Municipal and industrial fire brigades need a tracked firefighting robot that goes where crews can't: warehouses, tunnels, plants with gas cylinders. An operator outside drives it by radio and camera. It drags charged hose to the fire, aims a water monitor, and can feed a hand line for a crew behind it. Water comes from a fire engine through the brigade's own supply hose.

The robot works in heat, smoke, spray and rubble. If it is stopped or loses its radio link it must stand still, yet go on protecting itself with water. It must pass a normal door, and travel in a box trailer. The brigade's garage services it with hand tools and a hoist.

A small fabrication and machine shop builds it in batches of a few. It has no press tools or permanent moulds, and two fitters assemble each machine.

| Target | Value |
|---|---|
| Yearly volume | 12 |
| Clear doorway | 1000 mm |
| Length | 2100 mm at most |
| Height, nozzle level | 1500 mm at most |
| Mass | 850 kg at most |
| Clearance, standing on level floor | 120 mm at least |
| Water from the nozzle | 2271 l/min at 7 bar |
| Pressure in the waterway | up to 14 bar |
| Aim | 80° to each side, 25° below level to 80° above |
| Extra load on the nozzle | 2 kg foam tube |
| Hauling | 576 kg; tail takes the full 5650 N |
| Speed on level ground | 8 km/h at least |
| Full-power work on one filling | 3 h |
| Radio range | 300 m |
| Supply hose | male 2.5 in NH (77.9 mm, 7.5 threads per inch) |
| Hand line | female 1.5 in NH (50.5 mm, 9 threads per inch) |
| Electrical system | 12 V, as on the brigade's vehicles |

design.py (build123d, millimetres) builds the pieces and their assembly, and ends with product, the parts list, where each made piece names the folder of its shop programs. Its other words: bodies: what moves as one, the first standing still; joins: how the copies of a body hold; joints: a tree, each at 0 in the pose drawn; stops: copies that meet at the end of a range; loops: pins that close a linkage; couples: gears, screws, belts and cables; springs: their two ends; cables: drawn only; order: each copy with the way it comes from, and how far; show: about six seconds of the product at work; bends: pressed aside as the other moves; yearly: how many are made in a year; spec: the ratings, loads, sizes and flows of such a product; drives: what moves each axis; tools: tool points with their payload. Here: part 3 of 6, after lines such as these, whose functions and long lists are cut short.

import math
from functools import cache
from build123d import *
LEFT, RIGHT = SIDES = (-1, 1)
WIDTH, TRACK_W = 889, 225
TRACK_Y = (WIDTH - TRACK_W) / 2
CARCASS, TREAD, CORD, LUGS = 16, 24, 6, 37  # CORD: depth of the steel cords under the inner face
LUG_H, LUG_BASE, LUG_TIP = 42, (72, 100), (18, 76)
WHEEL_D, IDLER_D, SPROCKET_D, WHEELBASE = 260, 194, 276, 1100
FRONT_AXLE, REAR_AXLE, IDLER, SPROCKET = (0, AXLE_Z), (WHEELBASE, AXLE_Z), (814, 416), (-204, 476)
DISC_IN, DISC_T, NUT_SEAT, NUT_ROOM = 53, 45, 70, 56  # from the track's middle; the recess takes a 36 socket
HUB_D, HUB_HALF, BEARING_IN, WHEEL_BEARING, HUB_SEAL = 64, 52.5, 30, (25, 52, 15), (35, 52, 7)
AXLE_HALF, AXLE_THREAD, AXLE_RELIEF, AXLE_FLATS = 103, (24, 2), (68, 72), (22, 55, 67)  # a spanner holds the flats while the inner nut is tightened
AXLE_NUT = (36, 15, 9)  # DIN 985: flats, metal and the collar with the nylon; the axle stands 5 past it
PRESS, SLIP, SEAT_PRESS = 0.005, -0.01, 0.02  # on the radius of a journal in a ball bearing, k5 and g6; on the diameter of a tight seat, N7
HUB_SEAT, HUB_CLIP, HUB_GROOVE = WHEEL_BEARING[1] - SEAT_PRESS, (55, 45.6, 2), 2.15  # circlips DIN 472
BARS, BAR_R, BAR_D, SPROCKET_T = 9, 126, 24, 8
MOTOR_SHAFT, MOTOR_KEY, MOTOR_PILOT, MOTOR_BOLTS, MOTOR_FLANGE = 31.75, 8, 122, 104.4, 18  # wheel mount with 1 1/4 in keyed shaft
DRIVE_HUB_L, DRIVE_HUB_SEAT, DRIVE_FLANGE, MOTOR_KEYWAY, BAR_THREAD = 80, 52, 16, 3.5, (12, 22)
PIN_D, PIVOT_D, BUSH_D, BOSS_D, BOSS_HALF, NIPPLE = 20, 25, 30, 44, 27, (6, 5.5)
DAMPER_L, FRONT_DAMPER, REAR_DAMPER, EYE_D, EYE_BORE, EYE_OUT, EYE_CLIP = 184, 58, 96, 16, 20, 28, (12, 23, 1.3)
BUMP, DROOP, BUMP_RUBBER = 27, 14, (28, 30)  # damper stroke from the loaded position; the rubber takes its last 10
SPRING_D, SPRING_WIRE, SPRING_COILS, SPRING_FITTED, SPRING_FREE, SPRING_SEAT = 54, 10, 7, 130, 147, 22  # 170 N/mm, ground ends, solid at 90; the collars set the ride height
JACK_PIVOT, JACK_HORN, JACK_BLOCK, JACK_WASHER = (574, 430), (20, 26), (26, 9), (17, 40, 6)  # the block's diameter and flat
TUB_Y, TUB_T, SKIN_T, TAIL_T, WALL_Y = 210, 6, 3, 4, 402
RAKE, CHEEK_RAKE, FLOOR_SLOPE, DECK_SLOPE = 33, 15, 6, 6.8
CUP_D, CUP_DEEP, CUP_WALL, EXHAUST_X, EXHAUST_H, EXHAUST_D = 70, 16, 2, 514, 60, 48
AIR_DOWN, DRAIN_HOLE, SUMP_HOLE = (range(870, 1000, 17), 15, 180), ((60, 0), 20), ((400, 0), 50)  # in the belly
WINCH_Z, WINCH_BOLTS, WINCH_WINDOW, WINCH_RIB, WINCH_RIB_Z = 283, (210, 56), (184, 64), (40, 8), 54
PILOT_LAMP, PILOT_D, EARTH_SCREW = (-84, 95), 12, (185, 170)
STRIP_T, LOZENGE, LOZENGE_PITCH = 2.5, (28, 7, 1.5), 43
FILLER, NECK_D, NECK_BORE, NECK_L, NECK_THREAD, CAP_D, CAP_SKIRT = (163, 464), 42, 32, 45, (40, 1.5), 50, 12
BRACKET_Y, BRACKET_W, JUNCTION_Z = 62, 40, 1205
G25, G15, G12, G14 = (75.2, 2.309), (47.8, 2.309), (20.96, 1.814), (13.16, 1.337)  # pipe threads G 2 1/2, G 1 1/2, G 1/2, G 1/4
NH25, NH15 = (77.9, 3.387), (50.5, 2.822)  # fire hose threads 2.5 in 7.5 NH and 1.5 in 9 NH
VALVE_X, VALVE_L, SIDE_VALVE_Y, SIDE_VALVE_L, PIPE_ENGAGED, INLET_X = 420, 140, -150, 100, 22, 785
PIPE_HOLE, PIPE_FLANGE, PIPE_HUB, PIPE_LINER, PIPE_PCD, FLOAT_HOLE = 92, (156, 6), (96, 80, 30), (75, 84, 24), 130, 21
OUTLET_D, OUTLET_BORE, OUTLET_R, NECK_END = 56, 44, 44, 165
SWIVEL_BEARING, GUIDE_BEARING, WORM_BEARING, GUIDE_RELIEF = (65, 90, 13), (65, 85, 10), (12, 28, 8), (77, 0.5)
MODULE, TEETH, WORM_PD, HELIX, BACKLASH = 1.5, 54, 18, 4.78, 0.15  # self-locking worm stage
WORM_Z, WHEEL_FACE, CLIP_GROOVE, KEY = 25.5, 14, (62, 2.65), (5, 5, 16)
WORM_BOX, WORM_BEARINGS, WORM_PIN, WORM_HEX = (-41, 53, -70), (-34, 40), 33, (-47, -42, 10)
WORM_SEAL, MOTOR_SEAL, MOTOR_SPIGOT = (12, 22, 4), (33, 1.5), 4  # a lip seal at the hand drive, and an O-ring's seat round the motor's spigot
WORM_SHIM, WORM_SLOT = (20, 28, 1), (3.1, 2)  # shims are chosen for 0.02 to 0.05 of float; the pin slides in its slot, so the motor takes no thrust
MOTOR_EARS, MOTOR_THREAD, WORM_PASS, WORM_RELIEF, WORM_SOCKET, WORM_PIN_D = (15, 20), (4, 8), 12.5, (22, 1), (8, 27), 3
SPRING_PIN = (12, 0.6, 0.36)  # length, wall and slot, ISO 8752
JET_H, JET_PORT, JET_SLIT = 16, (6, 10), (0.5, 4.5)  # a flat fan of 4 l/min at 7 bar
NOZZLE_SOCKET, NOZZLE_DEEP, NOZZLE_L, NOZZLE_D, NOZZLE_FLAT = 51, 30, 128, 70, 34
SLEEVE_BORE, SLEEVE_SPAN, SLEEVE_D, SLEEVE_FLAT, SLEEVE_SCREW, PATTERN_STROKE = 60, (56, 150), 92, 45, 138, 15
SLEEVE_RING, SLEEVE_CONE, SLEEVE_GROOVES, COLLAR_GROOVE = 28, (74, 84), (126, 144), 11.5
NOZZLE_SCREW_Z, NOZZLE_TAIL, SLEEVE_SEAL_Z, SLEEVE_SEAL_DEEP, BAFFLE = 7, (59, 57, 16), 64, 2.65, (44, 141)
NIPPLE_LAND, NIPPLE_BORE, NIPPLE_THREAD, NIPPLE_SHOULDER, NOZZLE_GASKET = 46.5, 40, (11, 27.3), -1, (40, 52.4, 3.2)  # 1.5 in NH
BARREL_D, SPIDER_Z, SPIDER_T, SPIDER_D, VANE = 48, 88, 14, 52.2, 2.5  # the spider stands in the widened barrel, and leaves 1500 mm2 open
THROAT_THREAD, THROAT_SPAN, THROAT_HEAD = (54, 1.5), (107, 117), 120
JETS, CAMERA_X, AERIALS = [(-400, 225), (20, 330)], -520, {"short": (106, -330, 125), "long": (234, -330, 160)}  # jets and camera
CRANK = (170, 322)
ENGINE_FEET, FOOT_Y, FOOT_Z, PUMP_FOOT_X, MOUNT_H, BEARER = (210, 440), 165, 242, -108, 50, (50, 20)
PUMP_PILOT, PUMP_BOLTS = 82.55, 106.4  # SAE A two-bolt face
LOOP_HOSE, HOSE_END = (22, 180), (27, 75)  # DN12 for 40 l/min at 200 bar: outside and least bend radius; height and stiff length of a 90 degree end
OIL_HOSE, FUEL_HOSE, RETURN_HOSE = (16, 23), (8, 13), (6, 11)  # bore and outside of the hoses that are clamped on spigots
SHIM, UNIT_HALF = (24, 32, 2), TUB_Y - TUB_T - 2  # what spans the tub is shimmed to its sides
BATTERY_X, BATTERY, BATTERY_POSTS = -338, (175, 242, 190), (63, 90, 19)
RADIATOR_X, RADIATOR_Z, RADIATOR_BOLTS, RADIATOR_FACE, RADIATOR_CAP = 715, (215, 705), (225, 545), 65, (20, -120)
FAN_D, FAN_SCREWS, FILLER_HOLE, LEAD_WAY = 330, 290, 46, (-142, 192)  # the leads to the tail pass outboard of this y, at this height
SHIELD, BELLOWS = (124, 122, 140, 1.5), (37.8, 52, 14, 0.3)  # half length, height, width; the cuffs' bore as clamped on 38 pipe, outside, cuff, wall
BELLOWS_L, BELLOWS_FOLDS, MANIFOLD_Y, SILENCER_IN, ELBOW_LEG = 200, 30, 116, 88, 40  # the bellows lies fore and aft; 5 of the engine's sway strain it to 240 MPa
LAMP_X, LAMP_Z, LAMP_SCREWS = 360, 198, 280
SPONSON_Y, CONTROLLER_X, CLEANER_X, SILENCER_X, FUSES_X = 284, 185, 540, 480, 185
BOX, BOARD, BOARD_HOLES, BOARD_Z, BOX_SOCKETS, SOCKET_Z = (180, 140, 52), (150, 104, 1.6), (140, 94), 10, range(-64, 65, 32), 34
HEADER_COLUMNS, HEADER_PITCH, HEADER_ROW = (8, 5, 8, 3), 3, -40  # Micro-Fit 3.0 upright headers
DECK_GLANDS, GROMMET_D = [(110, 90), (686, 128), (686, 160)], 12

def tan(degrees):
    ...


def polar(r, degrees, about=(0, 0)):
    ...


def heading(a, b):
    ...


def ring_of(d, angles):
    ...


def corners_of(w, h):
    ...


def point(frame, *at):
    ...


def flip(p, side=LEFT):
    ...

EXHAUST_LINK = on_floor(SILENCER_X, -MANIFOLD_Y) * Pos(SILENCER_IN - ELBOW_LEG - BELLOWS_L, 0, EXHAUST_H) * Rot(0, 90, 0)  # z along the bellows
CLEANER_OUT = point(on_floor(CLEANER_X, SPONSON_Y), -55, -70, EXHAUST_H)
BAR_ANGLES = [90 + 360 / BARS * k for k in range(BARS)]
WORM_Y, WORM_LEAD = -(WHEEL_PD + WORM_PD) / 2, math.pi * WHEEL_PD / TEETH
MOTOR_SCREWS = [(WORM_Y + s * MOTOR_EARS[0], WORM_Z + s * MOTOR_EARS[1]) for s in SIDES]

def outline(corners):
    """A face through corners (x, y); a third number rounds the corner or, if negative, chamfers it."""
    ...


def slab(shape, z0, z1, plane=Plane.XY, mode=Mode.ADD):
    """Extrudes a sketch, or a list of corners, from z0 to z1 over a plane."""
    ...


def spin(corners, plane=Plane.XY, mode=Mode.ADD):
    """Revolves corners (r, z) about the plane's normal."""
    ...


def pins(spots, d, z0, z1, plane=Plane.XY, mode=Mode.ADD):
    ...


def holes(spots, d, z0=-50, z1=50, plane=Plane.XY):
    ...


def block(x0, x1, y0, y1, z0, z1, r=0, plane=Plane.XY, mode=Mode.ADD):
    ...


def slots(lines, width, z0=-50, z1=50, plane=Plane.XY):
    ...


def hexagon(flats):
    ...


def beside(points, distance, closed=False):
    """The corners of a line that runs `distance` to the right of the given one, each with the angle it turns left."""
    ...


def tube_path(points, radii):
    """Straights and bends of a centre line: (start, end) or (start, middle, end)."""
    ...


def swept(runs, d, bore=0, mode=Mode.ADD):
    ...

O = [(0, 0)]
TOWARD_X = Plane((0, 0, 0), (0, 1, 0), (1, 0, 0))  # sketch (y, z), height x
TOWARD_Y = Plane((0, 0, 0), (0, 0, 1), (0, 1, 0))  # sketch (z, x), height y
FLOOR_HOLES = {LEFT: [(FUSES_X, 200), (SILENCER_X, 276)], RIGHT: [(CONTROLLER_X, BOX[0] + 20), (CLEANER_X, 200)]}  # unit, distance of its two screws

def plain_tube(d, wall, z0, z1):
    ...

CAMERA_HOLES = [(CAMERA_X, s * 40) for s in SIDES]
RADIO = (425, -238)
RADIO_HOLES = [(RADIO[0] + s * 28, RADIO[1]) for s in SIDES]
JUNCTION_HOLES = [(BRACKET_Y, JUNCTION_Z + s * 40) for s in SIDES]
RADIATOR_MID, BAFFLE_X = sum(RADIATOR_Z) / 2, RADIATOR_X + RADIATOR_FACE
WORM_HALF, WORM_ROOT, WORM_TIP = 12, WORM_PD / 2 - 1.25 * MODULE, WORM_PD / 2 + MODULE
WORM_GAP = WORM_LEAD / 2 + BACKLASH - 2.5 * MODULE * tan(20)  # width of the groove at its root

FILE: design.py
@cache
def make_worm():
    r, neck, (end, hex_top, flats) = WORM_BEARING[0] / 2 + PRESS, WORM_ROOT - 0.125, WORM_HEX
    front, rear, tail = WORM_BEARINGS[0] + WORM_BEARING[2], WORM_BEARINGS[1], WORM_BEARINGS[1] + WORM_BEARING[2]
    socket, floor, seal, (slot, play) = WORM_SOCKET[0] / 2, WORM_SOCKET[1], WORM_SEAL[0] / 2 + SLIP, WORM_SLOT
    flare = (WORM_TIP + 0.2 - WORM_ROOT) * tan(20)
    with BuildPart() as turn:
        groove = Plane.XZ * outline([(WORM_ROOT, -WORM_GAP / 2), (WORM_TIP + 0.2, -WORM_GAP / 2 - flare), (WORM_TIP + 0.2, WORM_GAP / 2 + flare), (WORM_ROOT, WORM_GAP / 2)])
        sweep(groove, Edge.make_helix(WORM_LEAD, WORM_LEAD, WORM_PD / 2), is_frenet=True)
    with BuildPart() as worm:
        spin([(0, end), (seal - 0.3, end), (seal - 0.3, hex_top), (seal, hex_top + 1), (seal, WORM_BEARINGS[0] - 1), (r, WORM_BEARINGS[0] - 0.5), (r, front), (neck, front), (neck, -WORM_HALF), (WORM_TIP, -WORM_HALF), (WORM_TIP, WORM_HALF),
              (neck, WORM_HALF), (neck, rear), (r, rear), (r, tail, -0.4), (socket, tail), (socket, floor), (0, floor - socket * tan(31))])
        for k in range(-4, 3):
            add(Pos(0, 0, (k + 0.25) * WORM_LEAD) * turn.part, mode=Mode.SUBTRACT)
        with BuildSketch(Plane.XY.offset(end)):
            Circle(r + 1)
            RegularPolygon(flats / 2, 6, major_radius=False, mode=Mode.SUBTRACT)
        extrude(amount=hex_top - end, mode=Mode.SUBTRACT)
        slots([((0, WORM_PIN - play / 2), (0, WORM_PIN + play / 2))], slot, -10, 10, TOWARD_X)
    return worm.part


@cache
def make_worm_pin():
    """Slotted spring pin, as fitted: it grips the hole in the motor's shaft, and drives the flanks of the worm's slot."""
    length, wall, slot = SPRING_PIN
    with BuildPart() as pin:
        spin([(WORM_PIN_D / 2 - wall, 0), (WORM_PIN_D / 2, 0, -wall / 2), (WORM_PIN_D / 2, length, -wall / 2), (WORM_PIN_D / 2 - wall, length)])
        block(-slot / 2, slot / 2, -WORM_PIN_D, 0, 0, length, mode=Mode.SUBTRACT)
    return pin.part


SPIDER_HOLE = 8.4
NOZZLE_SCREWS, ACTUATOR_SCREWS = (0, 180), [(NOZZLE_SCREW_Z, s * 6) for s in SIDES]


GASKET_ROOM, SPIDER_TOP, BARREL_END = (NOZZLE_GASKET[1] + 0.6, NOZZLE_DEEP - 4.5), SPIDER_Z + SPIDER_T, THROAT_HEAD - 0.5
BODY_HOOK, THROAT_HOOK = (5, 35, 4), (4, (THROAT_HEAD + NOZZLE_L) / 2, 3)  # diameter, place and depth


def hook_holes(r, hook):
    """Two blind holes for a hook spanner."""
    d, z, deep = hook
    for s in SIDES:
        holes([(0, z)], d, s * (r - deep), s * (r + 1), TOWARD_X)


@cache
def make_nozzle_body():
    """Female 1.5 in NH. Tight on the elbow's shoulder, it has squeezed its gasket by 0.5 against its own land. From there the bore widens toward the spider."""
    r, t, seat, slide, spider, out = NOZZLE_SOCKET / 2, NH15[0] / 2, SLEEVE_BORE / 2 - 0.05, SLEEVE_SEAL_Z, SPIDER_D / 2 + 0.1, NOZZLE_FLAT - 1
    step, groove, (room, run_out), (tail, track, shoulder) = SLEEVE_SPAN[0] - PATTERN_STROKE, SLEEVE_BORE / 2 - SLEEVE_SEAL_DEEP, GASKET_ROOM, NOZZLE_TAIL
    ring, relief = THROAT_THREAD[0] / 2, (THROAT_SPAN[0] - 1, THROAT_SPAN[0] - 4)
    with BuildPart() as body:
        spin([(r, NIPPLE_SHOULDER, -0.5), (tail / 2, NIPPLE_SHOULDER, -0.5), (tail / 2, NOZZLE_SCREW_Z - 3), (track / 2, NOZZLE_SCREW_Z - 3), (track / 2, NOZZLE_SCREW_Z + 3), (tail / 2, NOZZLE_SCREW_Z + 3),
              (tail / 2, shoulder), (out, shoulder), (out, step, -0.5), (seat, step), (seat, slide - 2), (groove, slide - 2), (groove, slide + 2), (seat, slide + 2), (seat, BARREL_END, -0.5),
              (ring, BARREL_END), (ring, relief[0]), (ring + 0.2, relief[0]), (ring + 0.2, relief[1]), (spider, relief[1]), (spider, SPIDER_Z), (BARREL_D / 2, SPIDER_Z), (BARREL_D / 2, SPIDER_Z - 12),
              (NIPPLE_BORE / 2, NOZZLE_DEEP + 2), (NIPPLE_BORE / 2, NOZZLE_DEEP), (room / 2, NOZZLE_DEEP), (room / 2, run_out), (t, run_out), (t, NIPPLE_THREAD[0]), (r, NIPPLE_THREAD[0])])
        hook_holes(out, BODY_HOOK)
    return body.part


@cache
def make_actuator_collar():
    """It is turned on the tightened body until the actuator stands on top, and locked by two set screws."""
    r, out, top = NOZZLE_TAIL[0] / 2 + 0.05, NOZZLE_D / 2, NOZZLE_TAIL[2]
    with BuildPart() as collar:
        spin([(r, 0), (out, 0, -1.5), (out, COLLAR_GROOVE), (out - 0.8, COLLAR_GROOVE), (out - 0.8, COLLAR_GROOVE + 2), (out, COLLAR_GROOVE + 2), (out, top, -1), (r, top, -0.5)])
        block(-20, 20, NOZZLE_FLAT, 45, -1, top + 1, mode=Mode.SUBTRACT)
        holes(ACTUATOR_SCREWS, 4, 20, 45, TOWARD_Y)
        for a in NOZZLE_SCREWS:
            holes([(0, NOZZLE_SCREW_Z)], 5, 20, 45, Plane(Rot(0, 0, a) * TOWARD_X.location))
    return collar.part


@cache
def make_throat_ring():
    """Screwed into the barrel, it clamps the spider's rim and narrows the stream to the baffle."""
    t, (start, end), nose, out = THROAT_THREAD[0] / 2, THROAT_SPAN, THROAT_THREAD[0] / 2 - 1, SLEEVE_BORE / 2 - 0.1
    with BuildPart() as ring:
        spin([(BARREL_D / 2, SPIDER_TOP), (nose, SPIDER_TOP), (nose, start - 1), (t, start), (t, end), (nose - 0.1, end), (nose - 0.1, THROAT_HEAD), (out, THROAT_HEAD), (out, NOZZLE_L, -1),
              (OUTLET_BORE / 2, NOZZLE_L, -2), (OUTLET_BORE / 2, THROAT_HEAD + 2), (BARREL_D / 2, start)])
        hook_holes(out, THROAT_HOOK)
    return ring.part


@cache
def make_pattern_sleeve():
    """It slides in silicone grease, with about 50 N."""
    r, (rear, front), ring = SLEEVE_BORE / 2, SLEEVE_SPAN, SLEEVE_SPAN[1] - SLEEVE_RING
    with BuildPart() as sleeve:
        spin([(r, rear, -1.5), (SLEEVE_CONE[0] / 2, rear, -1), (SLEEVE_CONE[1] / 2, ring), (SLEEVE_D / 2, ring, -1.5), (SLEEVE_D / 2, front, -2), (r, front, -2)])
        for z in SLEEVE_GROOVES:
            spin([(SLEEVE_D / 2 - 0.8, z), (SLEEVE_D, z), (SLEEVE_D, z + 2), (SLEEVE_D / 2 - 0.8, z + 2)], mode=Mode.SUBTRACT)
        block(-20, 20, SLEEVE_FLAT, 50, ring - 1, front + 1, mode=Mode.SUBTRACT)
        holes([(SLEEVE_SCREW, 0)], 5, 25, 50, TOWARD_Y)
    return sleeve.part


@cache
def make_nozzle_spider():
    with BuildPart() as spider:
        with BuildSketch() as sketch:
            Circle(BARREL_D / 2)
            Circle(6.5, mode=Mode.SUBTRACT)
            with PolarLocations(BARREL_D / 4, 3):
                Rectangle(BARREL_D / 2 + 2, VANE, mode=Mode.SUBTRACT)
            fillet(sketch.vertices(), 3.5)
        windows = extrude(amount=SPIDER_T, mode=Mode.PRIVATE)
        pins(O, SPIDER_D, 0, SPIDER_T)
        add(windows, mode=Mode.SUBTRACT)
        holes(O, SPIDER_HOLE)
    return spider.part


@cache
def make_baffle_stem():
    (d, tip), seat = BAFFLE, SPIDER_TOP
    with BuildPart() as stem:
        spin([(0, SPIDER_Z - 12), (4, SPIDER_Z - 12, -0.8), (4, seat - 2.5), (3.1, seat - 2.5), (3.1, seat), (6.5, seat), (6.5, tip - 14), (d / 2, tip - 4), (d / 2, tip, -1), (0, tip)])
    return stem.part


@cache
def make_spray_jet():
    """The slit across its port throws a sheet of water up, which falls back on deck, cage and tracks."""
    wide, deep = JET_SLIT
    with BuildPart() as jet:
        spin([(0, -14), (3, -14, -0.6), (3, -2), (2.3, -2), (2.3, 0), (8, 0), (8, JET_H, -1), (0, JET_H)])
        holes([(0, JET_PORT[1])], JET_PORT[0], -2, 9, TOWARD_X)
        block(-wide / 2, wide / 2, -9, 9, JET_H - deep, JET_H + 1, mode=Mode.SUBTRACT)
    return jet.part


@cache
def make_control_board():
    w, h, t = BOARD
    with BuildPart() as board:
        block(-w / 2, w / 2, -h / 2, h / 2, 0, t, 3)
        holes(corners_of(*BOARD_HOLES), 3.2)
        holes([(x + s * (n + 1) * HEADER_PITCH / 2, HEADER_ROW + 3.94) for x, n in zip(BOX_SOCKETS[1:], HEADER_COLUMNS) for s in SIDES], 1.02)  # pegs of the headers
    return board.part


# ======================================================================== bought: track

BELT_WHEELS = [(FRONT_AXLE, WHEEL_D / 2), (REAR_AXLE, WHEEL_D / 2), (IDLER, IDLER_D / 2), (SPROCKET, SPROCKET_D / 2)]


def belt_wraps():
    """For each wheel: centre, radius, and the angles at which the belt comes on and leaves."""
    leaves = [heading(a, b) - math.degrees(math.acos((ra - rb) / math.dist(a, b))) for (a, ra), (b, rb) in zip(BELT_WHEELS, BELT_WHEELS[1:] + BELT_WHEELS[:1])]
    return [(c, r, leaves[k - 1], leaves[k - 1] + (leaves[k] - leaves[k - 1]) % 360) for k, (c, r) in enumerate(BELT_WHEELS)]


def belt_face(out):
    wraps = belt_wraps()
    with BuildSketch() as sketch:
        with BuildLine():
            for (c, r, on, off), (c2, r2, on2, _) in zip(wraps, wraps[1:] + wraps[:1]):
                ThreePointArc(*[polar(r + out, a, c) for a in (on, (on + off) / 2, off)])
                Line(polar(r + out, off, c), polar(r2 + out, on2, c2))
        make_face()
    return sketch.sketch


def belt_places(phase):
    """A frame at each pitch on the belt's inner face, with x pointing outward; phase 0 is a lug."""
    wraps, parts = belt_wraps(), []
    for (c, r, on, off), (c2, r2, on2, _) in zip(wraps, wraps[1:] + wraps[:1]):
        a, b = Vector(polar(r, off, c)), Vector(polar(r2, on2, c2))
        parts.append((math.radians(off - on) * (r + CORD), lambda f, c=c, r=r, on=on, off=off: (polar(r, on + f * (off - on), c), on + f * (off - on))))
        parts.append(((b - a).length, lambda f, a=a, b=b, off=off: (tuple(a + (b - a) * f)[:2], off)))
    total = sum(length for length, _ in parts)
    first = sum(length for length, _ in parts[:6]) + math.radians((BAR_ANGLES[1] + 180 / BARS - wraps[3][2]) % 360) * (SPROCKET_D / 2 + CORD)
    places = []
    for k in range(LUGS):
        s = (first + (k + phase) * total / LUGS) % total
        for length, place in parts:
            if s <= length:
                at, angle = place(s / length)
                places.append(Pos(*at) * Rot(0, 0, angle))
                break
            s -= length
    return places

@cache
def make_track():
    top, half = CARCASS + TREAD, TRACK_W / 2
    tread = lambda w: outline([(CARCASS / 2, -w / 2 - 7), (top + 1, -w / 2), (top + 1, w / 2), (CARCASS / 2, w / 2 + 7)])
    with BuildPart() as lug:
        for x, (length, width) in ((6, (LUG_BASE[0] + 7, LUG_BASE[1] + 3)), (-LUG_H, LUG_TIP)):
            with BuildSketch(TOWARD_X.offset(x)):
                Rectangle(length, width)
        loft()
    with BuildPart() as track:
        for (z0, z1), widths in (((-half, -8), (42, 20)), ((-8, 8), ()), ((8, half), (20, 42))):  # staggered tread bars
            with BuildSketch() as side:
                add(belt_face(CARCASS))
                for phase, w in zip((0, 0.5), widths):
                    with Locations(*belt_places(phase)):
                        add(tread(w))
                add(belt_face(top), mode=Mode.INTERSECT)
                add(belt_face(0), mode=Mode.SUBTRACT)
            slab(side.sketch, z0, z1)
        with Locations(*belt_places(0)):
            add(lug.part)
    return track.part


# ======================================================================== bought: drive units

MOTOR_PORTS, MOTOR_NIPPLE, BRAKE_PORT = (-114, -164), 60, (-86, 0, -56)  # along the axis; the nipples pass the tub's hole
MOTOR_SIDE = Plane((0, 0, 0), (0, 0, 1), (1, 1, 0))  # sketch along and across the axis, height toward the working ports
MOTOR_NOSE = TRACK_Y + DISC_IN - DRIVE_HUB_L - TUB_Y  # from the mounting face to the shaft's shoulder


@cache
def make_wheel_motor():
    with BuildPart() as motor:
        spin([(0, -182), (48, -182, 6), (48, -98), (56, -98), (56, -75), (52, -75), (52, -68), (58, -68), (58, -10), (MOTOR_PILOT / 2, -8), (MOTOR_PILOT / 2, 0), (48, 0), (48, 32), (44, 36),
              (44, MOTOR_NOSE - 4, 5), (0, MOTOR_NOSE - 4)])
        half = MOTOR_BOLTS / 2 + 13
        block(-half, half, -half, half, 0, MOTOR_FLANGE, 13)
        pins([(z, 0) for z in MOTOR_PORTS], G12[0], 40, MOTOR_NIPPLE, MOTOR_SIDE)
        holes(corners_of(MOTOR_BOLTS, MOTOR_BOLTS), 12, 0, MOTOR_FLANGE)
        holes(O, 45.2, -40, MOTOR_NOSE)
        holes(O, 62.2, -42, -24)
    return motor.part


@cache
def make_wheel_motor_shaft():
    end, r = MOTOR_NOSE + DRIVE_HUB_SEAT - 1, MOTOR_SHAFT / 2 - 0.015
    with BuildPart() as shaft:
        spin([(0, -41.9), (31, -41.9), (31, -24.1), (22.5, -24.1), (22.5, MOTOR_NOSE), (r, MOTOR_NOSE), (r, end, -1), (0, end)])
        block(0, r + 3.2, -MOTOR_KEY / 2 + 0.02, MOTOR_KEY / 2 - 0.02, MOTOR_NOSE + 5, end - 5)
        holes(O, 12, end - 28, end)
    return shaft.part


ENGINE = Pos(CRANK[0], 0, CRANK[1])
FOOT_LOW, FOOT_T, INTAKE_Y, THERMOSTAT = FOOT_Z - CRANK[1], 8, 155, (415, 0, RADIATOR_Z[1] - 16 - CRANK[1])
WATER_IN, FUEL_FILTER, THROTTLE = (428, -75, RADIATOR_Z[0] + 16 - CRANK[1]), (250, 122, 110), (386, 130, 184)


@cache
def make_engine():
    exhaust, intake = ENGINE.inverse() * EXHAUST_LINK, CLEANER_OUT - ENGINE.position
    with BuildPart() as engine:
        spin([(0, 0), (72, 0), (72, 14), (128, 34), (128, 80), (0, 80)], TOWARD_X)  # flywheel housing
        block(80, 380, -92, 92, -55, 200, 14)  # block
        block(104, 366, -80, 80, -122, -55, 24)  # sump
        block(84, 376, -86, 86, 200, 278, 10)  # head
        slab([(-58, 278), (58, 278), (50, 332, 18), (-50, 332, 18)], 98, 362, TOWARD_X)  # rocker cover
        pins([(150, 0)], 40, 330, 348)
        slab([(-92, -55, 20), (92, -55, 20), (112, 130, 40), (-70, 205, 30)], 380, 402, TOWARD_X)  # gear case
        pins([(-138, 160)], 104, 296, 398, TOWARD_X)  # alternator
        for y, z, d in ((0, 0, 110), (0, 150, 88), (-138, 160, 62)):  # belt pulleys
            pins([(y, z)], 26, 396, 412, TOWARD_X)
            pins([(y, z)], d, 410, 428, TOWARD_X)
        pins([(128, 20)], 80, 70, 226, TOWARD_X)  # starter
        pins([(122, 76)], 44, 90, 180, TOWARD_X)
        block(290, 372, 90, 134, 90, 190, 8)  # injection pump and stop solenoid
        pins([(20, 325)], 70, 90, 165, TOWARD_Y)  # oil filter
        for s, (x, _, z) in zip(SIDES, (point(exhaust, 0, 0, -ELBOW_LEG), intake)):  # manifolds and their risers
            pins([(s * MANIFOLD_Y, 240)], 44, 100, 330, TOWARD_X)
            pins([(240, x) for x in (140, 230, 310)], 32, s * 80, s * MANIFOLD_Y, TOWARD_Y)
            pins([(x, s * MANIFOLD_Y)], 42, 240, z + 22)
        pins(O, 38, -ELBOW_LEG, 0, Plane(exhaust))
        pins([(intake.Z, intake.X)], 38, MANIFOLD_Y, INTAKE_Y, TOWARD_Y)
        pins([(x, 70) for x in (140, 230, 320)], 18, 278, 304)  # injectors
        pins([(392, 0)], 30, 190, THERMOSTAT[2] + 16)  # thermostat housing
        pins([THERMOSTAT[1:]], 28, 392, THERMOSTAT[0], TOWARD_X)
        pins([(394, WATER_IN[1])], 30, WATER_IN[2] - 16, 0)  # pipe to the water pump
        pins([WATER_IN[1:]], 28, 394, WATER_IN[0], TOWARD_X)
        pins([FUEL_FILTER[:2]], 56, FUEL_FILTER[2], FUEL_FILTER[2] + 85)  # fuel filter with water trap
        block(FUEL_FILTER[0] - 14, FUEL_FILTER[0] + 14, 80, FUEL_FILTER[1], FUEL_FILTER[2] + 60, FUEL_FILTER[2] + 84)
        block(370, 402, 100, 150, 140, 184, 4)  # throttle actuator
        pins([(SUMP_HOLE[0][0] - CRANK[0], 0)], 20, -130, -120)  # drain plug
        for x in ENGINE_FEET:
            block(x - CRANK[0] - 25, x - CRANK[0] + 25, -FOOT_Y - 24, FOOT_Y + 24, FOOT_LOW, FOOT_LOW + FOOT_T, 12)
        holes([(x - CRANK[0], s * FOOT_Y) for x in ENGINE_FEET for s in SIDES], 11, FOOT_LOW, FOOT_LOW + FOOT_T)
        holes(O, PUMP_PILOT + 0.05, 0, 8, TOWARD_X)
        holes(O, 19.1, 0, 30, TOWARD_X)
        holes([(s * PUMP_BOLTS / 2, 0) for s in SIDES], 10, 0, 22, TOWARD_X)
    return engine.part


PUMP_BODY, PUMP_COILS, PUMP_PORTS, PUMP_PORT_Z, PUMP_NIPPLE = (-190, -54), (-173, -71), (-138, -102), -38, 74
PUMP_SPIGOTS, PUMP_SPIGOT_TOP, PUMP_MIDDLE = [(-34, s * 20) for s in SIDES], 66, sum(PUMP_BODY) / 2  # suction and case drain


@cache
def make_pump():
    """Two sections back to back; each flank has the two ports of one track's loop."""
    foot = PUMP_FOOT_X - CRANK[0]
    with BuildPart() as pump:
        pins(O, 19, 0, 26, TOWARD_X)
        pins(O, PUMP_PILOT, 0, 6, TOWARD_X)
        slab([(-74, 0, 12), (0, -58, 46), (74, 0, 12), (0, 58, 46)], -14, 0, TOWARD_X)
        pins(O, 84, -250, -14, TOWARD_X)
        block(-60, 60, -52, 52, *PUMP_BODY, 4, TOWARD_X)
        pins([(26, x) for x in PUMP_COILS], 32, -88, 88, TOWARD_Y)  # stroking coils
        pins([(PUMP_PORT_Z, x) for x in PUMP_PORTS], G12[0], -PUMP_NIPPLE, PUMP_NIPPLE, TOWARD_Y)
        pins(PUMP_SPIGOTS, OIL_HOSE[0], 0, PUMP_SPIGOT_TOP)
        block(PUMP_MIDDLE - 12, PUMP_MIDDLE + 12, -14, 14, 30, 68, 4)  # plug of the loom
        block(-258, -246, -30, 30, FOOT_LOW, 30)
        block(foot - 18, -246, -30, 30, FOOT_LOW, FOOT_LOW + FOOT_T)
        holes([(foot, 0)], 11, FOOT_LOW, FOOT_LOW + FOOT_T)
        holes([(s * PUMP_BOLTS / 2, 0) for s in SIDES], 11, -14, 0, TOWARD_X)
    return pump.part


@cache
def make_hose_end():
    """Its swivel nut draws it onto a nipple whose tip is at z = 0; the hose leaves its ferrule along x."""
    high, stiff = HOSE_END
    with BuildPart() as end:
        slab(hexagon(27), -11, 7)
        swept(tube_path([(0, 0, 5), (0, 0, high), (stiff - 34, 0, high)], [18]), 15)
        pins([(0, high)], LOOP_HOSE[0] + 4, stiff - 36, stiff, TOWARD_X)
        holes(O, G12[0], -11, 0)
    return end.part


@cache
def make_engine_mount():
    with BuildPart() as mount:
        spin([(0, -15), (5, -15), (5, 0), (25, 0), (25, 4), (22, 12), (22, MOUNT_H - 12), (25, MOUNT_H - 4), (25, MOUNT_H), (5, MOUNT_H), (5, MOUNT_H - 15), (0, MOUNT_H - 15)])
    return mount.part


RADIATOR_PORTS = [(0, RADIATOR_Z[1] - 16), (WATER_IN[1], RADIATOR_Z[0] + 16), (150, RADIATOR_Z[1] - 16), (150, RADIATOR_Z[0] + 16)]  # water, then oil


@cache
def make_radiator():
    (low, top), half = RADIATOR_Z, UNIT_HALF
    with BuildPart() as radiator:
        block(-20, 20, -165, 165, low + 30, top - 30)
        for z, rear in ((low, 25), (top - 32, 40)):
            slab([(-25, z, 6), (rear, z, 6), (rear, z + 32, 6), (-25, z + 32, 6)], -175, 175, Plane.XZ)
        for s in SIDES:
            block(-16, 16, s * 160, s * half, low - 3, RADIATOR_BOLTS[1] + 20)
            holes([(z, 0) for z in RADIATOR_BOLTS], 8, s * (half - 16), s * half, TOWARD_Y)
        pins(RADIATOR_PORTS[:2], 28, -50, 0, TOWARD_X)
        pins(RADIATOR_PORTS[2:], OIL_HOSE[0], -50, 0, TOWARD_X)
        pins([RADIATOR_CAP], 30, top - 2, top + 58)  # filler neck, up through the deck
        pins([RADIATOR_CAP], 38, top + 58, top + 70)
        block(-174, 174, low + 24, top - 24, 19, RADIATOR_FACE, plane=TOWARD_X)  # shroud
        block(-170, 170, low + 28, top - 28, 20, RADIATOR_FACE, plane=TOWARD_X, mode=Mode.SUBTRACT)
        pins([(y, RADIATOR_MID + z) for y, z in corners_of(FAN_SCREWS, FAN_SCREWS)], 16, 0, RADIATOR_FACE, TOWARD_X)
        holes([(y, RADIATOR_MID + z) for y, z in corners_of(FAN_SCREWS, FAN_SCREWS)], 6, RADIATOR_FACE - 14, RADIATOR_FACE, TOWARD_X)
    return radiator.part


@cache
def make_cooling_fan():
    with BuildPart() as fan:
        block(-FAN_SCREWS / 2 - 12, FAN_SCREWS / 2 + 12, -FAN_SCREWS / 2 - 12, FAN_SCREWS / 2 + 12, 0, 4, 12)
        pins(O, FAN_D + 8, 0, 44)
        holes(O, FAN_D)
        pins(O, 96, 8, 62)
        for a in range(0, 360, 90):
            block(40, FAN_D / 2 + 2, -4, 4, 38, 44, plane=Plane.XY.rotated((0, 0, a)))
        for a in range(0, 360, 60):
            block(40, FAN_D / 2 - 5, -22, 22, -1, 1, plane=Plane(Rot(0, 0, a) * Pos(0, 0, 21) * Rot(28, 0, 0)))
        holes(corners_of(FAN_SCREWS, FAN_SCREWS), 6.6)
    return fan.part


def two_feet(apart, wide):
    block(-apart / 2 - 10, apart / 2 + 10, -wide / 2, wide / 2, 0, 4, 6)
    holes([(s * apart / 2, 0) for s in SIDES], 6.6)


@cache
def make_silencer():
    with BuildPart() as silencer:
        two_feet(FLOOR_HOLES[LEFT][1][1], 40)
        block(-80, 80, -15, 15, 4, 20)
        spin([(0, -118), (50, -118, 10), (50, 118, 10), (0, 118)], Plane(Pos(0, 0, EXHAUST_H) * TOWARD_X.location))  # can in its jacket
        pipe = [(EXHAUST_H, (EXHAUST_X - SILENCER_X) / math.cos(math.radians(FLOOR_SLOPE)))]
        tip = SPONSON_Y - WALL_Y - SKIN_T - STRIP_T
        pins(pipe, 38, tip, 0, TOWARD_Y)
        holes(pipe, 35, tip, -20, TOWARD_Y)
        inlet = Vector(SILENCER_IN, SPONSON_Y - MANIFOLD_Y, EXHAUST_H)
        swept(tube_path([flip(inlet, 0), inlet, inlet - (ELBOW_LEG, 0, 0)], [ELBOW_LEG - BELLOWS[2] - 2]), 38)
    return silencer.part


@cache
def make_exhaust_bellows():
    """Along z, from the engine's riser to the silencer's elbow, with a cuff over each."""
    (pipe, out, cuff, wall), folds = BELLOWS, BELLOWS_FOLDS
    r, pitch = pipe / 2 + wall, BELLOWS_L / folds
    line = [(r, -cuff), *[(x, (k + f) * pitch) for k in range(folds) for x, f in ((r, 0.15), (out / 2, 0.3), (out / 2, 0.7), (r, 0.85))], (r, BELLOWS_L + cuff)]
    with BuildPart() as bellows:
        spin(line + [p[:2] for p in beside(line, -wall)[::-1]])
    return bellows.part


@cache
def make_exhaust_clamp():
    r = BELLOWS[0] / 2 + BELLOWS[3]
    with BuildPart() as clamp:
        pins(O, 2 * r + 1.6, -5, 5)
        block(-9, 9, r - 1, r + 8, -5, 5, 2)
        holes(O, 2 * r)
    return clamp.part


@cache
def make_air_cleaner():
    with BuildPart() as cleaner:
        two_feet(FLOOR_HOLES[RIGHT][1][1], 40)
        block(-50, 50, -15, 15, 4, 20)
        spin([(0, -86), (46, -86, 6), (46, 50), (50, 50), (50, 86, 10), (0, 86)], Plane(Pos(0, 0, EXHAUST_H) * TOWARD_X.location))
        pins([(EXHAUST_H, -55)], 40, -70, 0, TOWARD_Y)
        pins([(EXHAUST_H, 20)], 40, 0, 66, TOWARD_Y)
    return cleaner.part


@cache
def make_filler_cap():
    with BuildPart() as cap:
        spin([(NECK_THREAD[0] / 2, -CAP_SKIRT), (CAP_D / 2, -CAP_SKIRT, -1), (CAP_D / 2, 5, 2), (0, 5), (0, 0), (NECK_THREAD[0] / 2, 0)])
        holes(ring_of(CAP_D + 6, range(0, 360, 45)), 10, -CAP_SKIRT, 5)  # grip
    return cap.part


VALVE_PORT_Z, VALVE_PORT_END, COIL_END = 25, 28, 52


@cache
def make_fuel_valve():
    with BuildPart() as valve:
        solenoid_valve()
        pins([(0, VALVE_PORT_Z)], FUEL_HOSE[0], -VALVE_PORT_END - 6, 0, TOWARD_X)
    return valve.part


@cache
def make_fuel_sender():
    with BuildPart() as sender:
        pins(O, G14[0], -10, 0)
        slab(hexagon(19), 0, 8)
        spin([(0, 8), (9, 8), (9, 26, -2), (0, 26)])
    return sender.part


@cache
def make_fuel_plug():
    with BuildPart() as plug:
        spin([(0, -12), (G14[0] / 2, -12, -0.8), (G14[0] / 2, 0), (9, 0), (9, 3), (0, 3)])
        slab(hexagon(6), -4, 3, mode=Mode.SUBTRACT)
    return plug.part


PISTON = (105, 113)


@cache
def make_damper_body():
    seat = SPRING_SEAT + SPRING_FITTED
    with BuildPart() as body:
        spin([(6.1, PISTON[0] - DROOP - 16), (16, PISTON[0] - DROOP - 16, -2), (16, seat + 8), (9, seat + 10), (9, DAMPER_L - 10), (0, DAMPER_L - 10), (0, PISTON[1] + BUMP),
              (12.1, PISTON[1] + BUMP), (12.1, PISTON[0] - DROOP), (6.1, PISTON[0] - DROOP)])
        spin([(0, -10), (EYE_OUT / 2, -10, -3), (EYE_OUT / 2, 10, -3), (0, 10)], Plane(lift(DAMPER_L) * TOWARD_Y.location))
        holes([(DAMPER_L, 0)], EYE_BORE, plane=TOWARD_Y)
    return body.part


@cache
def make_spring_collar():
    return plain_tube(SPRING_D, 11, 0, 6)


@cache
def make_bump_rubber():
    d, length = BUMP_RUBBER
    with BuildPart() as rubber:
        spin([(6, 0), (d / 2, 0), (d / 2, length / 2), (d / 2 - 4, length), (6, length)])
    return rubber.part


@cache
def make_damper_rod():
    with BuildPart() as rod:
        spin([(0, 10), (9, 10), (9, SPRING_SEAT - 7), (27, SPRING_SEAT - 4), (27, SPRING_SEAT), (16.5, SPRING_SEAT), (16.5, SPRING_SEAT + 6), (6, SPRING_SEAT + 6), (6, PISTON[0]), (12, PISTON[0]), (12, PISTON[1]), (0, PISTON[1])])
        pins(O, EYE_OUT, -10, 10, TOWARD_Y)
        holes(O, EYE_BORE, plane=TOWARD_Y)
    return rod.part


WINCH_OFFSET, ROPE_R = 56, 34.5


@cache
def make_winch():
    """Feet on z = 0, drum along x."""
    with BuildPart() as winch:
        for s in SIDES:
            slab([(-42, 0), (42, 0), (46, 100, 40), (-46, 100, 40)], s * (WINCH_BOLTS[0] / 2 - 12), s * (WINCH_BOLTS[0] / 2 + 12), TOWARD_X)
            pins([(0, WINCH_OFFSET)], 84, s * 110, s * 196, TOWARD_X)
        pins([(-30, 92), (30, 92)], 8, -100, 100, TOWARD_X)
        holes([(0, WINCH_OFFSET)], 20.2, -112, 112, TOWARD_X)
        holes(corners_of(*WINCH_BOLTS), 10, 0, 18)
    return winch.part


@cache
def make_winch_drum():
    half = [(10, 111.9), (10, 92.8), (41, 92.8), (41, 88), (32, 88)]
    with BuildPart() as drum:
        spin([(0, 111.9), *half, *[(r, -z) for r, z in half[::-1]], (0, -111.9)], Plane(Pos(0, 0, WINCH_OFFSET) * TOWARD_X.location))
    return drum.part


ROLLER_Y, ROLLER_Z, ROLLER_D = 26, 20, 28


@cache
def make_fairlead():
    """The rope meets only rollers: the level pair spans the drum, the upright pair stands behind it."""
    half, high = WINCH_WINDOW[0] / 2, WINCH_WINDOW[1] / 2
    with BuildPart() as fairlead:
        block(-WINCH_BOLTS[0] / 2 - 13, WINCH_BOLTS[0] / 2 + 13, -50, 50, 0, 5, 8)
        block(-half, half, -high, high, -1, 6, 8, mode=Mode.SUBTRACT)
        for s in SIDES:
            pins([(s * ROLLER_Y, ROLLER_Z)], ROLLER_D, -half, half, TOWARD_X)
            block(s * half, s * (half + 4), -46, 46, 5, 36)
            pins([(48, s * 72)], 22, -42, 42, TOWARD_Y)
            for k in SIDES:
                block(s * 58, s * (half + 4), k * 42, k * 46, 5, 60)
        holes(corners_of(*WINCH_BOLTS), 11)
    return fairlead.part


@cache
def make_winch_hook():
    with BuildPart() as hook:
        spin([(0, 0), (18, 0, 4), (18, 12, 4), (7, 14), (7, 34), (0, 34)])
        swept([(Vector(0, 0, 30), Vector(0, 0, 40)), (Vector(0, 0, 40), Vector(0, -2.93, 47.07), Vector(0, -10, 50))], 12)
        with BuildSketch(Plane((0, -10, 50), z_dir=(0, 1, 0))):
            Circle(6)
        revolve(axis=Axis((0, -10, 70), (-1, 0, 0)), revolution_arc=250)
    return hook.part


# ======================================================================== bought: waterway units

def valve_body(length, thread, bore):
    r, ball = thread[0] / 2, bore * 0.78
    half = [(bore / 2, length / 2 - PIPE_ENGAGED), (r, length / 2 - PIPE_ENGAGED), (r, length / 2), (r + 6, length / 2, -1.5), (r + 6, length / 2 - 26), (ball + 7, length / 2 - 44)]
    with BuildPart() as body:
        spin(half + [(c[0], -c[1], *c[2:]) for c in half[::-1]], TOWARD_X)
        pins(O, 30, ball - 8, ball + 18)
        Sphere(ball + 0.05, mode=Mode.SUBTRACT)
        holes(O, 14.1, 0, 100)
        block(9.05, 15, 9.05, 15, ball + 10, ball + 25)  # stop lug
    return body.part


def valve_ball(bore, lever=0):
    ball = bore * 0.78
    with BuildPart() as plug:
        Sphere(ball)
        holes(O, bore, -100, 100, TOWARD_Y)
        pins(O, 14, ball - 4, ball + 24)
        if lever:
            block(-9, 9, -lever, 9, ball + 19, ball + 25, 8)
            block(-11, 11, -lever, -lever * 0.35, ball + 17, ball + 28, 8)
    return plug.part


@cache
def make_main_valve():
    return valve_body(VALVE_L, G25, 63)


@cache
def make_main_valve_ball():
    return valve_ball(63, 190)


VALVE_DRIVE = (55, 42, 66, 156)  # half length and half width of its case, foot and top


@cache
def make_monitor_valve():
    long, wide, foot, top = VALVE_DRIVE
    with BuildPart() as valve:
        add(valve_body(VALVE_L, G25, 63))
        block(-long, long, -wide, wide, foot, top - 30, 12)
        block(4 - long, long - 4, 4 - wide, wide - 4, top - 30, top, 12)
        holes(O, 14.1, 0, foot + 10)
    return valve.part


@cache
def make_monitor_valve_ball():
    return valve_ball(63)


@cache
def make_side_valve():
    return valve_body(SIDE_VALVE_L, G15, 38)


@cache
def make_side_valve_ball():
    return valve_ball(38, 105)


def solenoid_valve():
    pins(O, G14[0], -10, 10)
    block(-14, 14, -14, 14, 10, 40, 3)
    pins([(VALVE_PORT_Z, 0)], 26, 14, COIL_END, TOWARD_Y)
    holes(O, 6, -10, 20)


@cache
def make_cooling_valve():
    with BuildPart() as valve:
        solenoid_valve()
        pins([(s * 6, VALVE_PORT_Z) for s in SIDES], 7, -VALVE_PORT_END, VALVE_PORT_END, TOWARD_X)
    return valve.part


@cache
def make_gearmotor():
    """On the worm's axis; the flange lies on the housing's rear face."""
    face = WORM_BOX[1]
    ears = [(WORM_Z - z, y - WORM_Y) for y, z in MOTOR_SCREWS]
    with BuildPart() as motor:
        spin([(4.05, face - 2), (12, face - 2), (12, face - MOTOR_SPIGOT), (13.97, face - MOTOR_SPIGOT), (13.97, face), (21, face), (21, face + 36), (20, face + 36), (20, face + 38),
              (21, face + 38), (21, face + 86, 4), (6, face + 86), (6, face + 92), (0, face + 92), (0, face + 21), (7.05, face + 21), (7.05, face + 14.9), (4.05, face + 14.9)])
        with BuildSketch(Plane.XY.offset(face)):
            SlotCenterToCenter(math.dist(*ears), 10, rotation=heading(*ears))
        extrude(amount=4)
        holes(O, 8.1, face, face + 4)
        holes(ears, 4.5, face, face + 4)
    return motor.part


@cache
def make_gearmotor_shaft():
    face = WORM_BOX[1]
    with BuildPart() as shaft:
        spin([(0, WORM_PIN - 5), (3.99, WORM_PIN - 5, -0.4), (3.99, face + 15), (7, face + 15), (7, face + 20.9), (0, face + 20.9)])
        holes([(0, WORM_PIN)], WORM_PIN_D, -10, 10, TOWARD_X)
    return shaft.part


ROD_Y = 52


@cache
def make_pattern_actuator():
    with BuildPart() as case:
        block(-12, 12, NOZZLE_FLAT, NOZZLE_FLAT + 5, 1, 16)
        slab([(14, NOZZLE_FLAT), (38, NOZZLE_FLAT), (38, 43), (104, 43), (104, 61, 4), (58, 61, 4), (14, 46)], -12, 12, Plane((0, 0, 0), (0, 0, 1), (-1, 0, 0)))
        holes(ACTUATOR_SCREWS, 4.5, 30, 50, TOWARD_Y)
        holes([(0, ROD_Y)], 8.1, 74, 105)
        holes([(0, ROD_Y)], 11.1, 94 - PATTERN_STROKE, 98)
    return case.part


@cache
def make_pattern_rod():
    with BuildPart() as rod:
        pins([(0, ROD_Y)], 8, 94, SLEEVE_SCREW - 6)
        pins([(0, ROD_Y)], 11, 94, 98)
        block(-7, 7, SLEEVE_FLAT, ROD_Y + 6, SLEEVE_SCREW - 8, SLEEVE_SCREW + 7)
        holes([(SLEEVE_SCREW, 0)], 5.5, 30, 70, TOWARD_Y)
    return rod.part


# ======================================================================== bought: electrics

@cache
def make_battery():
    (w, l, h), (x, y, high) = BATTERY, BATTERY_POSTS
    with BuildPart() as battery:
        block(-w / 2, w / 2, -l / 2, l / 2, 0, h, 8)
        chamfer(battery.edges().group_by(Axis.Z)[0], 3)
        for s in SIDES:  # the posts stand in niches
            block(x - 25, w, s * (y - 28), s * l, h - high - 3, h, mode=Mode.SUBTRACT)
            spin([(0, h - high - 3), (9.5, h - high - 3), (8.5, h - 3), (0, h - 3)], Plane(Pos(x, s * y, 0)))
    return battery.part


LID_SCREWS = corners_of(BOX[0] - 14, BOX[1] - 14)
FUSE_POSTS = range(-80, 81, 16)


@cache
def make_controller_box():
    w, l, h = BOX
    with BuildPart() as box:
        two_feet(FLOOR_HOLES[RIGHT][0][1], 60)
        block(-w / 2, w / 2, -l / 2, l / 2, 0, h, 7)
        block(4 - w / 2, w / 2 - 4, 4 - l / 2, l / 2 - 4, 3, h, 4, mode=Mode.SUBTRACT)
        pins(LID_SCREWS, 10, 0, h)
        pins(corners_of(*BOARD_HOLES), 6.5, 0, BOARD_Z)
        holes(LID_SCREWS, 4, h - 12, h)
        holes(corners_of(*BOARD_HOLES), 3, 2, BOARD_Z)
        holes([(SOCKET_Z, x) for x in BOX_SOCKETS], 20, -l / 2, 5 - l / 2, TOWARD_Y)
    return box.part


PLUG_END = 54


@cache
def make_loom_socket():
    with BuildPart() as socket:
        slab(hexagon(25), 0, 5)
        spin([(0, -8), (10, -8), (10, 5), (11.5, 5), (11.5, 20), (9, 20), (9, 8), (0, 8)])
    return socket.part


@cache
def make_loom_plug():
    with BuildPart() as plug:
        spin([(0, 9), (8.9, 9), (8.9, 20), (11.5, 20), (11.5, 10), (13, 10), (13, 30, -1), (11, 30), (11, PLUG_END - 8), (8, PLUG_END), (0, PLUG_END)])
    return plug.part


@cache
def make_controller_lid():
    w, l, _ = BOX
    with BuildPart() as lid:
        block(-w / 2, w / 2, -l / 2, l / 2, 0, 4, 7)
        holes(LID_SCREWS, 4.5)
    return lid.part


@cache
def make_fuse_box():
    with BuildPart() as box:
        two_feet(FLOOR_HOLES[LEFT][0][1], 50)
        block(-91, 91, -45, 45, 0, 52, 4)
        pins([(26, x) for x in FUSE_POSTS], 14, 40, 56, TOWARD_Y)
    return box.part


JUNCTION_GLANDS, JUNCTION_GLAND_Z, JUNCTION_GLAND_END = (-33, -11, 11, 33), 21, 76


@cache
def make_junction_box():
    with BuildPart() as box:
        block(-48, 48, -62, 62, 0, 42, 6)
        block(-50, 50, -64, 64, 42, 52, 8)
        pins([(JUNCTION_GLAND_Z, y) for y in JUNCTION_GLANDS], 17, -JUNCTION_GLAND_END, -60, TOWARD_Y)
        pins([(40, JUNCTION_GLAND_Z)], 17, -60, -46, TOWARD_X)
        holes([(0, z - JUNCTION_Z) for _, z in JUNCTION_HOLES], 5, 0, 10)
    return box.part


@cache
def make_radio():
    with BuildPart() as radio:
        block(-42, 42, -38, 38, -14, 0, 8)
        block(-40, 40, -36, 36, -42, -14, 8)
        holes([(u - RADIO[0], 0) for u, _ in RADIO_HOLES], 5, -11, 0)
    return radio.part


def aerial(height):
    with BuildPart() as whip:
        spin([(0, -14), (3, -14), (3, 0), (9, 0), (9, 18, 3), (0, 18)])
        spin([(0, 0), (5, 0), (5, 30), (3.5, 34), (3.5, height - 12, 2), (0, height - 12)], Plane(Pos(0, 0, 12) * Rot(0, -DECK_SLOPE, 0)))
    return whip.part


@cache
def make_radio_aerial():
    return aerial(AERIALS["long"][2])


@cache
def make_video_aerial():
    return aerial(AERIALS["short"][2])


@cache
def make_camera():
    with BuildPart() as camera:
        block(-16, 16, -50, 50, 0, 4, 6)
        block(-26, 30, -26, 26, 4, 72, 8)
        pins([(0, 52)], 34, -40, -20, TOWARD_X)
        holes([(0, 52)], 26, -40, -36, TOWARD_X)
        pins(O, GROMMET_D - 0.4, -SKIN_T - 2, 0)  # the lead's grommet
        holes([(0, y) for _, y in CAMERA_HOLES], 6.6)
    return camera.part


@cache
def make_ground_lamp():
    with BuildPart() as lamp:
        two_feet(LAMP_SCREWS, 24)
        slab([(-14, 2), (14, 2), (14, 30, 5), (-14, 30, 5)], -130, 130, TOWARD_X)
        pins(O, GROMMET_D - 0.4, -TUB_T - 2, 0)  # the lead's grommet
    return lamp.part


def panel_body():
    spin([(0, -44), (9.5, -44), (9.5, -16), (11, -16), (11, 0), (14.75, 0), (14.75, 9, -1.5), (0, 9)])


@cache
def make_stop_button():
    with BuildPart() as button:
        panel_body()
        spin([(0, 9), (10, 9), (10, 20), (20, 20), (20, 34, 8), (0, 36)])
    return button.part


@cache
def make_start_button():
    with BuildPart() as button:
        panel_body()
        pins(O, 20, 9, 13)
    return button.part


@cache
def make_key_switch():
    with BuildPart() as switch:
        panel_body()
        pins(O, 18, 9, 14)
        slab([(-5, 14), (5, 14), (11, 36, 6), (-11, 36, 6)], -1.5, 1.5, TOWARD_X)
    return switch.part


@cache
def make_hour_meter():
    with BuildPart() as meter:
        panel_body()
        block(-48, 48, -22, 22, 0, 12, 4)
        block(-38, 38, -13, 13, 11, 12, 1, mode=Mode.SUBTRACT)
    return meter.part


@cache
def make_panel_nut():
    return nut(22, 27, 5)


@cache
def make_pilot_lamp():
    with BuildPart() as lamp:
        spin([(0, -22), (PILOT_D / 2, -22), (PILOT_D / 2, 0), (7.5, 0), (7.5, 4, 2), (0, 4)])
    return lamp.part


@cache
def make_lamp_nut():
    return nut(PILOT_D, 14, 3)


@cache
def make_axle_nut():
    return nut(AXLE_THREAD[0], *AXLE_NUT)


@cache
def make_weld_nut():
    with BuildPart() as weld_nut:
        pins(O, 18.5, 0, 2.5)
        slab(hexagon(10), 2.5, 7)
        holes(O, 6)
    return weld_nut.part


@cache
def make_grease_nipple():
    size, deep = NIPPLE
    with BuildPart() as nipple:
        slab(hexagon(7), 0, 3)
        spin([(0, -deep), (size / 2, -deep, -0.6), (size / 2, 0), (2.4, 3), (2.4, 5.5), (3.25, 7.5), (2, 10.5), (0, 10.5)])
    return nipple.part


@cache
def make_gland_nut():
    return nut(16, 20, 4)


# ======================================================================== standard parts

SOCKET = {3: (5.5, 2.5), 4: (7, 3), 5: (8.5, 4), 6: (10, 5), 8: (13, 6), 10: (16, 8), 12: (18, 10)}  # head, key
BUTTON = {5: (9.5, 2.75, 3), 6: (10.5, 3.3, 4), 8: (14, 4.4, 5)}
HEXAGON = {5: (8, 3.5, 4.7), 6: (10, 4, 5.2), 8: (13, 5.3, 6.8), 10: (16, 6.4, 8.4), 12: (18, 7.5, 10.8), 16: (24, 10, 14.8), 20: (30, 12.5, 18)}  # flats, head, nut
WASHER = {12: (13, 24, 2.5), 20: (21, 37, 3), 24: (25, 44, 4)}


def hex_head(flats, high):
    slab(hexagon(flats), 0, high)
    r, c = flats / math.sqrt(3) + 0.01, flats * 0.062
    spin([(0, 0), (flats / 2, 0), (r, c), (r, high - c), (flats / 2, high), (0, high)], mode=Mode.INTERSECT)


def nut(d, flats, high, collar=0):
    with BuildPart() as piece:
        hex_head(flats, high)
        if collar:
            spin([(0, high), (flats * 0.47, high), (flats * 0.4, high + collar), (0, high + collar)])
        holes(O, d)
    return piece.part


@cache
def standard(name):
    """Screws, nuts, washers, pins and seals by their standard's name."""
    family, size = name.split()
    d, length = (*map(float, size.lstrip("M").split("x")), 0)[:2]
    if family in ("ISO4032", "ISO4035", "ISO7040"):
        return nut(d, HEXAGON[d][0], d / 2 if family == "ISO4035" else HEXAGON[d][2], 0.3 * d * (family == "ISO7040"))
    with BuildPart() as piece:
        if family == "ISO4762":
            spin([(0, 0), (SOCKET[d][0] / 2, 0), (SOCKET[d][0] / 2, d, -d / 10), (0, d)])
            slab(hexagon(SOCKET[d][1]), d * 0.45, d, mode=Mode.SUBTRACT)
        elif family == "ISO7380":
            head, high, key = BUTTON[d]
            spin([(0, 0), (head / 2, 0), (head / 2, high * 0.15), (head * 0.4, high * 0.7), (head * 0.2, high), (0, high)])
            slab(hexagon(key), high * 0.4, high, mode=Mode.SUBTRACT)
        elif family == "ISO4017":
            hex_head(*HEXAGON[d][:2])
        elif family == "ISO7089":
            pins(O, WASHER[d][1], 0, WASHER[d][2])
            holes(O, WASHER[d][0])
        elif family == "ISO2338":
            pins(O, d, 0, length)
        elif family == "ORING":
            Torus((d + length) / 2, length / 2)
        elif family == "DIN6799":
            pins(O, EYE_CLIP[1], 0, EYE_CLIP[2])
            holes(O, d)
            block(0, d, -0.42 * d, 0.42 * d, 0, 2, mode=Mode.SUBTRACT)
        elif family == "GLAND":
            slab(hexagon(19), 0, 3.5)
            spin([(0, -8), (8, -8), (8, 0), (7.6, 0), (7.6, 5.5), (10.6, 5.5), (10.6, 19), (10.05, 20.1), (7.6, 25), (0, 25)])
            holes(O, 10.2)
        if family in ("ISO4762", "ISO7380", "ISO4017", "ISO4026", "ROD"):
            spin([(0, 0), (d / 2, 0), (d / 2, -length, -0.6), (0, -length)])
    return piece.part


@cache
def bearing_ring(size, outer):
    bore, d, wide = size
    split_d = bore + 0.32 * (d - bore)
    return plain_tube(d, (d - split_d) / 2 - 0.05, 0, wide) if outer else plain_tube(split_d, (split_d - bore) / 2, 0, wide)


def ball_band(play, mode=Mode.ADD):
    bore, d, wide = WORM_BEARING
    with Locations((0, 0, wide / 2)):
        Torus((bore + d) / 4 - 0.5, wide / 4 + play, mode=mode)


@cache
def make_wheel_bearing_inner():
    return bearing_ring(WHEEL_BEARING, outer=False)


@cache
def make_wheel_bearing_outer():
    return bearing_ring(WHEEL_BEARING, outer=True)


@cache
def make_worm_bearing_inner():
    with BuildPart() as ring:
        add(bearing_ring(WORM_BEARING, outer=False))
        ball_band(0)
    return ring.part


@cache
def make_worm_bearing_outer():
    with BuildPart() as ring:
        add(bearing_ring(WORM_BEARING, outer=True))
        ball_band(0.03, Mode.SUBTRACT)
    return ring.part


@cache
def make_swivel_bearing_inner():
    return bearing_ring(SWIVEL_BEARING, outer=False)


@cache
def make_swivel_bearing_outer():
    return bearing_ring(SWIVEL_BEARING, outer=True)


@cache
def make_guide_bearing_inner():
    return bearing_ring(GUIDE_BEARING, outer=False)


@cache
def make_guide_bearing_outer():
    return bearing_ring(GUIDE_BEARING, outer=True)


@cache
def make_hub_circlip():
    outer, inner, thick = HUB_CLIP
    with BuildPart() as clip:
        pins(O, outer, -thick, 0)
        holes(O, inner)
        block(-outer, 0, -3.8, 3.8, -thick, 0, mode=Mode.SUBTRACT)
    return clip.part


def lip_seal(shaft, seat, wide):
    r, out, lip = shaft / 2, seat / 2, wide / 7
    with BuildPart() as seal:
        spin([(out, 0), (out, wide), (r, wide), (r, 6 * lip), (r + lip, 5 * lip), (r, 2 * lip), (r + 2 * lip, lip), (r + 2.5 * lip, 5 * lip), (out - 2 * lip, 5 * lip), (out - 2 * lip, 0)])
    return seal.part

@cache
def make_hub_seal():
    return lip_seal(HUB_SEAL[0], HUB_SEAT, HUB_SEAL[2])


@cache
def make_worm_seal():
    return lip_seal(WORM_SEAL[0] + 2 * SLIP, *WORM_SEAL[1:])


def flat_ring(size):
    bore, d, thick = size
    return plain_tube(d, (d - bore) / 2, -thick, 0)


@cache
def make_worm_shim():
    return flat_ring(WORM_SHIM)


@cache
def make_jack_washer():
    return flat_ring(JACK_WASHER)


@cache
def make_collar_liner():
    return flat_ring(PIPE_LINER)
